Hello,

We sell consumables to analytical laboratories and need a disposable 0.22 µm syringe filter to clean samples before chromatography. The user twists it onto a filled syringe, pushes the sample through into a vial and throws the filter away. We expect to sell 2,000,000 a year, non-sterile.

It has to work straight from the pack with water, ethanol, methanol and acetonitrile, from 4 to 100 °C. One filter should pass 80 mL of settled sample. After a purge with 1 mL of air, no more than 150 µL may stay behind. A hard push on a small syringe reaches 6 bar. The housing must hold that, and must not burst at three times as much at room temperature.

Both ends follow ISO 80369-7:
- Inlet, for locking syringes: female cone 4.270 to 4.315 mm at the mouth, 6% taper, at least 7.5 mm deep. Right-hand two-start thread, lead 5 mm, crest 7.73 to 7.83 mm, root at most 6.73 mm.
- Outlet, for needles and adapters: male slip cone 3.925 to 3.990 mm at the tip, 6% taper, at least 7.5 mm long, bore at most 2.9 mm.

The outlet must also reach 9 mm into a vial with a 6 mm mouth.

Our dispensers take filters up to 40 mm across and 30 mm long. Used filters are burnt and we pay by weight, so please stay under 6 g. Red marks this grade in our range and must show at a glance, but no colourant may touch the sample.

We can pay 0.40 euro each, packed.

Our manufacturer is a laboratory-plastics firm with its own toolroom. It turns, mills, extrudes, thermoforms, blow-moulds and injection-moulds, moulds rubber, die-cuts, glues, welds and prints, and it buys filter media, film, seals and metal parts from the usual suppliers.

Regards,
Purchasing, laboratory consumables

## Design

**What the thumb does to the housing**

Pressure sets the structure. On a 10 mL syringe with a 14.5 mm bore, a 50 N push gives 50 / 165 mm² = 3 bar. Smaller syringes explain the 6 bar in the brief. Besides pressure, the filter sees the pull of the lock thread, which I take as 35 N, and a needle hub pushed on at about 27 N. Both are small beside the force that tries to part the housing.

The other hard demand is that nothing gets round the membrane. A leak far too small to see would spoil a 0.22 µm filter.

**How much membrane**

I choose a filtering circle of 25 mm, or 4.9 cm². For 80 mL that is 16 mL per cm². A 15 mm circle would have to pass 45 mL per cm², and I expect it to clog. The 40 mm limit would allow a circle of about 30 mm, but with the same sealing margin that takes 41% more media. Media will probably be the dearest thing we buy, so the 0.40 euro decides for 25 mm.

The membrane is hydrophilic PTFE on a polypropylene (PP) nonwoven, 0.15 thick. Untreated PTFE needs wetting with alcohol before water will pass, and acetonitrile attacks cellulose acetate. A melt-blown PP prefilter, 0.2 thick, lies upstream and takes the coarse particles. Both are bought as plain 26.5 mm discs.

**One plastic for everything else**

The housing is natural medical PP. It stands the four liquids and moulds quickly. A PTFE housing would resist more solvents, but it cannot be injection moulded, and turning two million pairs of halves does not fit the price. PP also takes glue badly, so I fuse the joints instead. That suits a sample that should meet nothing but PP and PTFE.

**Sealing dirty from clean**

The simple layout pinches the membrane's edge between the halves. The gap there is 0.25, and each half's face can be held to ±0.07, so it runs from 0.11 to 0.39 against a media stack of 0.35. At the loose end there is no pinch at all.

Instead I heat-seal the membrane to a bead on the outlet half, 0.6 wide at its foot and 0.1 high, just outside the filtering circle. The bead melts into the PP backing and keys into the PTFE. The seal then needs no squeeze, and the pinch only has to hold the prefilter's edge.

**Closing the housing**

At 6 bar the halves are pushed apart with 0.6 × π × 13.35² = 336 N. I considered letting one moulded-on ring do all the joining. The sample would then creep between the rims to the red plastic, and the ring's melt would press on an unsealed joint. So the halves are welded first, close to the media's edge.

It is an ultrasonic shear weld. The inlet half's spigot is 27.0 across and the outlet half's socket 26.7, so 0.15 a side melts as the spigot sinks in. With ±0.08 on each diameter, the interference on the diameter stays between 0.14 and 0.46. The inlet's flange stops on the socket's rim, so the depth does not depend on the welder's setting. At nominal size about 0.18 mm² of section is displaced, and the corner at the media's edge and the socket's flared mouth have about 0.19 of room. At the tight end there is more melt than room, and whether the flange still seats is to be tested. The weld is some 1.2 high, so its mean shear is 336 / (2π × 13.35 × 1.2) = 3.3 MPa. At 0.8 high it would be 5, too near the limit of hot PP.

The red ring is then moulded round both rims in the same polymer and fuses to them. It gives the colour, the grip and a second seal, and it stays dry. Pigmenting a half would be cheaper but would put colour in the sample. The ring has a C-section with 1.1 lips. Suppose the weld cracked all round and pressure reached the 15 mm radius: 424 N at the middle of a lip, 0.75 from its root, would bend it to 6 × 424 × 0.75 / (2π × 15 × 1.1²) = 17 MPa, below PP's yield of about 30. At the lip's edge the same force would give 33, so as a backup the ring relies on its fusion to the halves.

The ring is 35 across. Filling the 40 mm limit would add about 1.8 g and pass 6 g. For grip 35 is ample: 120 N mm on the lock needs only 3.4 N at each finger.

**Discs and passages**

The inlet disc is 2.7 thick over its outermost groove and 2.6 where the channels meet it. Taken as a plate built in at its edge, it sees 0.75 × 0.6 × 12.5² / 2.6² = 10 MPa, about a third of yield. At 2.1 thick it would see 16, which will do at room temperature but leaves too little at 100 °C. The outlet disc is thicker there, but where it meets the rim it is only about 1.7 by itself. The ring's lower lip, fused beneath, makes that 2.7, and the stress is 0.75 × 0.6 × 13.35² / 2.7² = 11 MPa. Without the fusion it would be about 28, close to yield.

Under the membrane run eleven circular grooves, 0.6 wide and 0.15 deep at 1.0 pitch, crossed by eight radial channels 0.3 deep. Pressure lays the membrane on the 0.4 lands between them. The inlet has ten such grooves and eight channels, and its ribs stand 0.1 clear of the prefilter so that liquid reaches the whole disc.

Hold-up settles the outlet bore. A straight 2.9 bore, which the standard allows, would hold 100 µL by itself. Mine tapers from 2.1 at the tip to 1.3 near the membrane and holds about 33. A bridge crosses its upper end to catch the membrane. The 0.7 mm² left beside the bridge is enough: at 0.5 mL/s the liquid moves at 0.7 m/s, a velocity head of about 0.3 kPa.

The outlet cone is 8 long, which would not reach 9 mm into a vial, so a neck 5 to 5.6 across carries it 3.5 further from the disc.

**Moulding and assembly**

All three housing pieces are injection moulded. With eight impressions and some 24 s a shot, most of it cooling, each tool runs about 1,700 hours a year. The outlet half is a straight pull. The inlet half needs two slides for its thread, one for each start, and each start ends on flats at the slides' split. Both halves are gated on the rim, where the ring hides the mark. Outside 26.2 mm diameter both halves have a narrow flat land for the ring's mould to shut on, and the outlet's raised face centres the capsule in that mould.

Assembly runs upward from the outlet half, held spout down:
1. Lay in the membrane, backing down, and heat-seal it.
2. Lay in the prefilter.
3. Weld on the inlet half, then leak-test the weld with air.
4. Mould the ring round the capsule.
5. Leak-test with air, print and pack.

**Check against the brief**

- **0.22 µm:** to be shown by bubble-point tests, since the air tests cannot find a gap round a dry membrane.
- **Liquids:** water, ethanol, methanol and acetonitrile are met by PP and PTFE at room temperature; liquids at 4 and 100 °C are to be tested. Methanol, ethanol and acetonitrile boil below 100 °C, so the buyer must say how hot they are used. Chloroform and toluene are for brief contact only, which is the price of a PP housing.
- **80 mL per filter:** to be tested with real samples.
- **150 µL left behind:** to be tested. The outlet passages hold 78 µL and the wet membrane about 40. What the prefilter keeps after the purge comes on top: 32 may stay, and its pores hold about 80. If it keeps more, the outlet's grooves and bore must shrink.
- **6 bar:** to be tested. The stresses above stay below yield at room temperature, but only if the weld is sound. If the ring's lower lip is not fully fused to the outlet half, almost nothing is left there: 28 MPa against about 30.
- **Three times 6 bar:** to be tested. The plate formula puts the skin of both discs just past yield at 18 bar, at 31 and 33 MPa. The weld sees 10 MPa, against some 17 for PP in shear. With the lower lip unfused the outlet disc would see 3 × 28 = 84, so cut samples must prove the fusion, or the outlet's rim must be thicker.
- **100 °C:** to be tested under pressure before release, because a burst would throw scalding liquid at the user. With discs 0.5 thinner, a 0.8 weld and 0.9 lips I estimate failure near 10 bar, a factor of only 1.7 on 6 bar. Bending strength goes with the square of the thickness, so the discs gain (2.7 / 2.2)² = 1.5 and the lips (1.1 / 0.9)² = 1.5. The weld gains 1.2 / 0.8 = 1.5. That puts failure near 15 bar, a factor of 2.5, provided the ring's lower lip is fully fused. That 10 bar is a guess: hot PP yields at about 10 MPa, which both discs' skins reach at 6 bar. Their collapse must be worked out, and if it comes too early they must thicken and the ring narrow.
- **Inlet:** met at nominal size. Mouth 4.30, cone 9.35 deep, thread 7.8 over a 6.6 hub, two starts, lead 5. The mouth has only 0.015 to spare upward, so moulded cones are to be gauged.
- **Outlet:** met at nominal size. Tip 3.96, with 0.03 to spare upward, cone 8 long, bore 2.1 at most.
- **Vial reach:** met. The spout is 5.1 across at 9 mm from its tip.
- **Size:** met, 35 across and 26.2 long.
- **Mass:** met as drawn, 5.8 g. The thickness that hot liquid calls for takes 0.9 g of that and leaves little for more.
- **Colour:** met while the weld is tight. The ring is red and stays outside it. The final leak test cannot prove the weld, since the ring seals too. Each capsule must therefore also be leak-tested before step 4, which costs one more station on the line.
- **0.40 euro:** not costed; media, moulding, assembly and packing must be priced before release. The 25 mm circle, moulded PP and fused joints without glue or gaskets serve it.

Some weak spots remain. Over the port the membrane spans a 3.0 mm well and sags 0.3 before it meets the bridge. If it tears there, the bridge must be higher. At the loose end of the tolerances the prefilter's edge is not held, and coarse particles can then reach the membrane, though they cannot pass it. To stay held, the prefilter must be thicker than 0.39 − 0.15 = 0.24. Drawing the plunger back with the filter on lifts the membrane off its support, so the instructions must say to remove it first. Trapped air slows the flow, because wet pores hold it back.

design.py (build123d, millimetres) builds the pieces and their assembly, and ends with product, the parts list, where each made piece names the folder of its shop programs. Its other words: bodies: what moves as one, the first standing still; joins: how the copies of a body hold; order: each copy with the way it comes from, and how far; stands: false if it is held, hung or bolted down; yearly: how many are made in a year; spec: the ratings, loads, sizes and flows of such a product; tolerances: datums, sizes and fits that matter, by piece.

FILE: design.py
"""Syringe filter, 30 mm, 0.22 um PTFE: the membrane is heat-sealed into the outlet half, the inlet half is welded in over it,
and a ring is moulded round their rims."""
from math import atan2, cos, degrees, radians, sin, tan

from build123d import *


# Each piece is drawn about the flow axis z, inlet up; z = 0 is the membrane's seat.

# Media
MEDIA_R = 13.25
MEMBRANE_T, PREFILTER_T = 0.15, 0.2
STACK = MEMBRANE_T + PREFILTER_T

# Discs of the two halves
DISC_R = 15
TOP, BOTTOM = 3.3, -1.6  # thick for the sake of 6 bar at 100 C, which is still to be tested
RIM_DRAFT, RIM_R, OUTLET_SEAM = 0.05, 0.4, 0.4
LAND_R = 13.1  # outside it both faces are flat, for the ring's mould to shut on
CROWN = 0.3  # the inlet's face rises toward the axis
PILOT_H, PILOT_DRAFT, OUTLET_CROWN = 0.4, 0.05, 0.5  # the outlet's raised face, whose edge centres it in the ring's mould
BLEND = 0.5  # at the foot of the hub

# Flow fields
FIELD_R = 12.5  # 4.9 cm2
RIB_PITCH, INLET_RIBS = 1, 10
OUTLET_RIBS = 11
GROOVE_W, CHANNEL_W, CHANNELS = 0.6, 0.6, 8
GROOVE_DEEP, GROOVE_SLOPE, CHANNEL_DEEP, CHANNEL_SLOPE = 0.15, 45, 0.3, 25
HEADROOM = 0.1  # the inlet's ribs stand clear of the prefilter
BAR_W, BAR_H, BAR_SLOPE = 0.7, 1, 5  # cross in the inlet port
CEILING = STACK + HEADROOM

# Rim joint
BEAD_AT, BEAD_W, BEAD_H, BEAD_SLOPE = 12.85, 0.6, 0.1, 30  # melts into the membrane's backing and closes its pores
PINCH = 0.1  # of the prefilter's edge, by the end of the inlet's spigot
SOCKET_R, SOCKET_TOP = 13.35, 2.2  # centres the media and takes the spigot; the inlet's flange stops on its rim
SHEAR, SHEAR_LEAD = 0.15, 0.3  # ultrasonic shear joint: the spigot's interference a side, which melts, and its lead-in
TRAP_W, TRAP_H = 0.8, 0.6  # the socket's flared mouth takes the weld's flash
CLAMP_R, CLAMP = FIELD_R + HEADROOM + PINCH, STACK - PINCH

# Inlet: female Luer lock, ISO 80369-7
TAPER = 0.06
MOUTH_D, MOUTH_R = 4.3, 0.2
HUB_D, HUB_H = 6.6, 7.5
THREAD_D, LEAD, STARTS = 7.8, 5, 2
CREST_W, FLANK, THREAD_TURN = 0.5, 30, 200
THREAD_DOWN = 1  # from the mouth to the middle of each start
THREAD_FLATS, FLAT_DRAFT = 6.5, 1  # across the flats on which the starts end, at the slides' split
HUB_TOP = TOP + CROWN + HUB_H
PORT_TOP = CEILING + CHANNEL_DEEP + BAR_H
PORT_DRAFT = 0.05  # beside the cross the port opens toward the media

# Rim ring
RING_R, FLAT_R, OPENING_R = 17.5, 16.6, 13.5
LIP, LIP_DRAFT, LIP_R = 1.1, 0.03, 0.5
BEVEL_R, BEVEL_H, HEEL_R = 17.4, 1.1, 0.9
WAIST = 0.1  # the side is a little hollow
RING_TOP, RING_BOTTOM = TOP + LIP, BOTTOM - LIP
RING_SEAM = RING_BOTTOM + HEEL_R

# Outlet: male Luer slip, ISO 80369-7
TIP_D, CONE_L, TIP_R = 3.96, 8, 0.25
NECK_D, NECK_FOOT_D, NECK_L = 5, 5.6, 3.5
NECK_CHAMFER, NECK_BLEND = 0.5, 0.8
BORE_D, BORE_END_D = 1.3, 2.1  # narrowest under the bridge
BRIDGE_W, BRIDGE_H = 0.5, 0.7  # over the outlet port
PILOT_END = RING_BOTTOM - PILOT_H
NECK_FOOT = PILOT_END - OUTLET_CROWN
SHOULDER = NECK_FOOT - NECK_L
TIP = SHOULDER - CONE_L
BRIDGE_BOTTOM = -CHANNEL_DEEP - BRIDGE_H

TILT = degrees(atan2(RING_BOTTOM - TIP, RING_R - HEEL_R / 2 - TIP_D / 2))
HEADING, SPIN = 17, 25
RISE = (RING_R - HEEL_R) * sin(radians(TILT)) - RING_SEAM * cos(radians(TILT)) + HEEL_R
POSE = Pos(0, 0, RISE) * Rot(Z=HEADING) * Rot(Y=-TILT) * Rot(Z=SPIN)

ON_BASE = (Align.CENTER, Align.MIN)
UPPER_RIM, LOWER_RIM = (DISC_R - RIM_DRAFT, TOP), (DISC_R - RIM_DRAFT, BOTTOM)
STEP_ROOT, STEP_EDGE = (OPENING_R + LIP_DRAFT, BOTTOM), (OPENING_R, RING_BOTTOM)  # the outlet's land is flush with the lower lip
INLET_EDGE, SOCKET_EDGE, OUTLET_EDGE = (DISC_R, SOCKET_TOP), (DISC_R - RIM_DRAFT, SOCKET_TOP), (DISC_R, OUTLET_SEAM)


def corners(sketch, *points):
    """The sketch's vertices at these (r, z)."""
    return [sketch.vertices().sort_by_distance(p)[0] for p in points]


def bead():
    """Section of the sealing bead."""
    with BuildSketch() as section:
        with Locations((BEAD_AT, 0)):
            Trapezoid(BEAD_W, BEAD_H, 90 - BEAD_SLOPE, align=ON_BASE)
    return section.sketch


def flow_field(ribs):
    """The passages of one half, above z = 0: circular grooves, a well at the port and radial channels."""
    outermost = FIELD_R - GROOVE_W / 2
    with BuildPart() as field:
        with BuildSketch(Plane.XZ):
            with Locations(*[(outermost - k * RIB_PITCH, 0) for k in range(ribs)]):
                Trapezoid(GROOVE_W, GROOVE_DEEP, 90 - GROOVE_SLOPE, align=ON_BASE)
            Trapezoid(FIELD_R - ribs * RIB_PITCH, CHANNEL_DEEP, 90, 90 - CHANNEL_SLOPE, align=Align.MIN)
        revolve(axis=Axis.Z)
        for k in range(CHANNELS):
            with BuildSketch(Plane.YZ.rotated((0, 0, k * 360 / CHANNELS))):
                Trapezoid(CHANNEL_W, CHANNEL_DEEP, 90 - CHANNEL_SLOPE, align=ON_BASE)
            extrude(amount=outermost)
    return field.part


def luer_thread():
    """One start: nearly half a right-hand turn on the +x side, which comes out of the mouth's face and runs out on two flats."""
    crest, root = THREAD_D / 2, (HUB_D + MOUTH_D) / 4
    foot = CREST_W / 2 + (crest - root) * tan(radians(FLANK))
    rise = LEAD * THREAD_TURN / 360
    start = HUB_TOP - THREAD_DOWN - rise / 2
    with BuildPart() as thread:
        with BuildLine():
            Helix(LEAD, rise, crest, center=(0, 0, start))
        with BuildSketch(Plane.XZ):
            Polygon((root, start - foot), (crest, start - CREST_W / 2), (crest, start + CREST_W / 2), (root, start + foot), align=None)
        sweep(is_frenet=True)
        with BuildSketch():
            with Locations(Rot(Z=THREAD_TURN / 2 - 90)):
                Trapezoid(THREAD_FLATS, THREAD_D, 90 - FLAT_DRAFT, align=ON_BASE)
        extrude(amount=HUB_TOP, mode=Mode.INTERSECT)
    return Rot(Z=-THREAD_TURN / 2) * thread.part


def make_inlet_half():
    port_r = (MOUTH_D - TAPER * (HUB_TOP - PORT_TOP)) / 2
    hub_foot, mouth = (HUB_D / 2, TOP + CROWN), (MOUTH_D / 2, HUB_TOP)
    with BuildPart() as half:
        with BuildSketch(Plane.XZ) as section:
            Polygon((port_r, PORT_TOP), (port_r + PORT_DRAFT, CEILING), (FIELD_R, CEILING), (CLAMP_R, CLAMP),
                    (MEDIA_R, CLAMP), (SOCKET_R + SHEAR, CLAMP + SHEAR_LEAD), (SOCKET_R + SHEAR, SOCKET_TOP),  # spigot
                    INLET_EDGE, UPPER_RIM, (LAND_R, TOP), hub_foot, (HUB_D / 2, HUB_TOP), mouth, align=None)
            fillet(corners(section, UPPER_RIM), RIM_R)
            fillet(corners(section, hub_foot), BLEND)
            fillet(corners(section, mouth), MOUTH_R)
        revolve(axis=Axis.Z)
        add(Pos(Z=CEILING) * flow_field(INLET_RIBS), mode=Mode.SUBTRACT)
        for plane in (Plane.XZ, Plane.YZ):  # cross in the port
            with BuildSketch(plane):
                with Locations(Pos(0, PORT_TOP) * Rot(Z=180)):
                    Trapezoid(BAR_W, BAR_H, 90 - BAR_SLOPE, align=ON_BASE)
            extrude(amount=MOUTH_D / 2, both=True)
        with PolarLocations(0, STARTS):
            add(luer_thread())
    return half.part


def make_outlet_half():
    neck_foot, tip = (NECK_FOOT_D / 2, NECK_FOOT), (TIP_D / 2, TIP)
    with BuildPart() as half:
        with BuildSketch(Plane.XZ) as section:
            Polygon((BORE_END_D / 2, TIP), tip, ((TIP_D + TAPER * CONE_L) / 2, SHOULDER), (NECK_D / 2, SHOULDER + NECK_CHAMFER), neck_foot,
                    (LAND_R - PILOT_DRAFT, PILOT_END), (LAND_R, RING_BOTTOM), STEP_EDGE, STEP_ROOT, LOWER_RIM, OUTLET_EDGE, SOCKET_EDGE,
                    (SOCKET_R + TRAP_W, SOCKET_TOP), (SOCKET_R, SOCKET_TOP - TRAP_H), (SOCKET_R, 0),  # socket
                    (BORE_END_D / 2, 0), (BORE_D / 2, BRIDGE_BOTTOM), align=None)
            fillet(corners(section, STEP_ROOT, LOWER_RIM), RIM_R)
            fillet(corners(section, neck_foot), NECK_BLEND)
            fillet(corners(section, tip), TIP_R)
            add(bead())
        revolve(axis=Axis.Z)
        add(Rot(X=180) * flow_field(OUTLET_RIBS), mode=Mode.SUBTRACT)
        with BuildSketch(Plane.YZ):  # bridge over the port
            with Locations((0, BRIDGE_BOTTOM)):
                Trapezoid(BRIDGE_W, BRIDGE_H, 90 - BAR_SLOPE, align=ON_BASE)
        extrude(amount=BORE_D, both=True)
    return half.part


def make_membrane():
    with BuildPart() as disc:
        with BuildSketch(Plane.XZ):
            Rectangle(MEDIA_R, MEMBRANE_T, align=Align.MIN)
            add(bead(), mode=Mode.SUBTRACT)
        revolve(axis=Axis.Z)
    return disc.part


def make_prefilter():
    with BuildPart() as disc:
        with BuildSketch(Plane.XZ):
            Polygon((0, MEMBRANE_T), (MEDIA_R, MEMBRANE_T), (MEDIA_R, CLAMP), (CLAMP_R, CLAMP), (CLAMP_R - PINCH, STACK), (0, STACK), align=None)
        revolve(axis=Axis.Z)
    return disc.part


def make_rim_ring():
    lip = (OPENING_R + LIP_DRAFT, RING_TOP)
    bevel, seam, heel = (BEVEL_R, RING_TOP - BEVEL_H), (RING_R, RING_SEAM), (RING_R - HEEL_R, RING_BOTTOM)
    with BuildPart() as ring:
        with BuildSketch(Plane.XZ) as section:
            with BuildLine():
                Polyline(bevel, (FLAT_R, RING_TOP), lip, (OPENING_R, TOP), UPPER_RIM, INLET_EDGE, SOCKET_EDGE, OUTLET_EDGE,
                         LOWER_RIM, STEP_ROOT, STEP_EDGE, heel)  # lower lip
                RadiusArc(heel, seam, -HEEL_R)
                SagittaArc(seam, bevel, WAIST)
            make_face()
            fillet(corners(section, lip), LIP_R)
            fillet(corners(section, UPPER_RIM, LOWER_RIM, STEP_ROOT), RIM_R)
        revolve(axis=Axis.Z)
    return ring.part


def at(x, y, z):
    return list((POSE * Pos(x, y, z)).position)


AXIS = list(Plane(POSE).z_dir)
BY_THE_RING = {"grip": "Rim ring-1", "at": at(0, -BEVEL_R, 0)}
WORKING_BAR = 6
STOP_AT, LAND_AT = (SOCKET_R + TRAP_W + DISC_R) / 2, (LAND_R + OPENING_R) / 2  # gauging radii
CLOSE, CLOSE_D = 0.07, 0.08  # plus or minus, on a face and on a diameter

if __name__ == "__main__":
    assembly = Compound(children=[
        POSE * make_outlet_half(),  # Outlet half-1
        POSE * make_membrane(),  # Membrane-1
        POSE * make_prefilter(),  # Prefilter-1
        POSE * make_inlet_half(),  # Inlet half-1
        POSE * make_rim_ring(),  # Rim ring-1
    ])

product = {
    "name": "Disposable PTFE syringe filter, 30 mm, 0.22 um",
    "yearly": 2000000,
    "pieces": {
        "Inlet half": {"folder": "inlet_half", "material": "PP medical", "finish": "clear"},
        "Outlet half": {"folder": "outlet_half", "material": "PP medical", "finish": "clear"},
        "Rim ring": {"folder": "rim_ring", "material": "PP medical", "finish": "#f50f0f plastic"},
        "Membrane": {"bought": "hydrophilic PTFE filter membrane, porous, 0.22 um, on PP nonwoven, disc 26.5 x 0.15", "material": "PTFE", "finish": "white plastic", "grams": 0.04},
        "Prefilter": {"bought": "melt-blown PP microfibre prefilter, porous, disc 26.5 x 0.2", "material": "PP", "finish": "white plastic", "grams": 0.025},
    },
    "bodies": {"filter": []},
    "joins": [["Membrane-1", "Outlet half-1", "weld"],  # heat seal: the PP bead and the PP backing fuse, and key into the PTFE's pores
              ["Inlet half-1", "Outlet half-1", "weld"],  # ultrasonic, right beside the media's edge, so that the ring stays dry
              ["Rim ring-1", "Inlet half-1", "overmould"], ["Rim ring-1", "Outlet half-1", "overmould"]],
    "order": [
        {"put": ["Outlet half-1"]},
        {"put": ["Membrane-1"], "from": AXIS, "travel": 10},
        {"put": ["Prefilter-1"], "from": AXIS, "travel": 10},
        {"put": ["Inlet half-1"], "from": AXIS, "travel": 10},
        {"put": ["Rim ring-1"], "from": AXIS, "travel": 15},
    ],
    "stands": False,  # used in the hand, on a syringe; laid down, it rolls about its spout
    "tolerances": {  # the faces that pinch the prefilter, the lands for the ring's mould, and the two diameters of the weld
        "Outlet half": {"datums": [[STOP_AT, 0, SOCKET_TOP]],
                        "features": [{"at": [BEAD_AT, 0, BEAD_H], "place": CLOSE}, {"at": [LAND_AT, 0, RING_BOTTOM], "place": CLOSE},
                                     {"at": [SOCKET_R, 0, SOCKET_TOP / 2], "size": [-CLOSE_D, CLOSE_D]}]},
        "Inlet half": {"datums": [[STOP_AT, 0, SOCKET_TOP]],
                       "features": [{"at": [BEAD_AT, 0, CLAMP], "place": CLOSE}, {"at": [LAND_AT, 0, TOP], "place": CLOSE},
                                    {"at": [SOCKET_R + SHEAR, 0, SOCKET_TOP / 2], "size": [-CLOSE_D, CLOSE_D]}]},
    },
    "spec": {
        "mates": [["Inlet half-1", "luer female lock"], ["Outlet half-1", "luer male"]],
        "wetted": ["Inlet half-1", "Prefilter-1", "Membrane-1", "Outlet half-1"],
        "meets": ["water", "ethanol", "methanol", "acetonitrile"],
        "range_c": [4, 100],
        "celsius": [4, 100],
        "bar": WORKING_BAR,
        "grams": 5.8,
        "loads": [{"in": "Inlet half-1", "bar": WORKING_BAR},
                  {"on": "Inlet half-1", "newtons": 35, "way": AXIS, "at": at(HUB_D / 2, 0, HUB_TOP - THREAD_DOWN)},
                  {"on": "Outlet half-1", "newtons": 27, "way": AXIS, "at": at(TIP_D / 2, 0, TIP + CONE_L / 2)}],
        "flows": [{"of": "water", "bar": WORKING_BAR, "in": at(0, 0, HUB_TOP - 1), "out": at(0, 0, TIP + 1)}],
        "acts": [
            {"act": "lift", "mate": "bench", "from": 0, "to": 50, **BY_THE_RING, "by": ["weight"],
             "curve": [[0, 0], [1, 0.057], [50, 0.057]], "source": "worked"},
            {"act": "luer lock on", "mate": "luer male lock", "from": 0, "to": 180, **BY_THE_RING, "hold": "syringe barrel",
             "by": ["thread friction", "wedging of the Luer cones"], "curve": [[0, 2], [140, 5], [160, 40], [180, 100]],
             "source": "usual for a Luer lock: 80 to 120 N mm"},
            {"act": "luer slip", "mate": "luer female", "from": 0, "to": 5.5, **BY_THE_RING, "hold": "needle hub",
             "by": ["wedging of the Luer cones"], "curve": [[0, 0], [5, 0.5], [5.5, 27]], "source": "usual for a Luer slip: 15 to 35 N"},
            # The plunger belongs to the user's syringe; the filter only gives the back pressure
            {"act": "syringe plunger", "mate": "10 ml syringe", "from": 0, "to": 60, "hold": "syringe barrel",
             "by": ["back pressure"], "curve": [[0, 0], [2, 20], [54, 35], [60, 50]],
             "source": "worked: 1.2 to 3 bar on a bore of 14.5; the last 6 mm purge with air"},
            {"act": "luer lock off", "mate": "luer male lock", "from": 180, "to": 0, **BY_THE_RING, "hold": "syringe barrel",
             "by": ["wedging of the Luer cones", "thread friction"], "curve": [[180, 70], [165, 15], [140, 4], [0, 2]], "source": "worked"},
        ],
    },
}
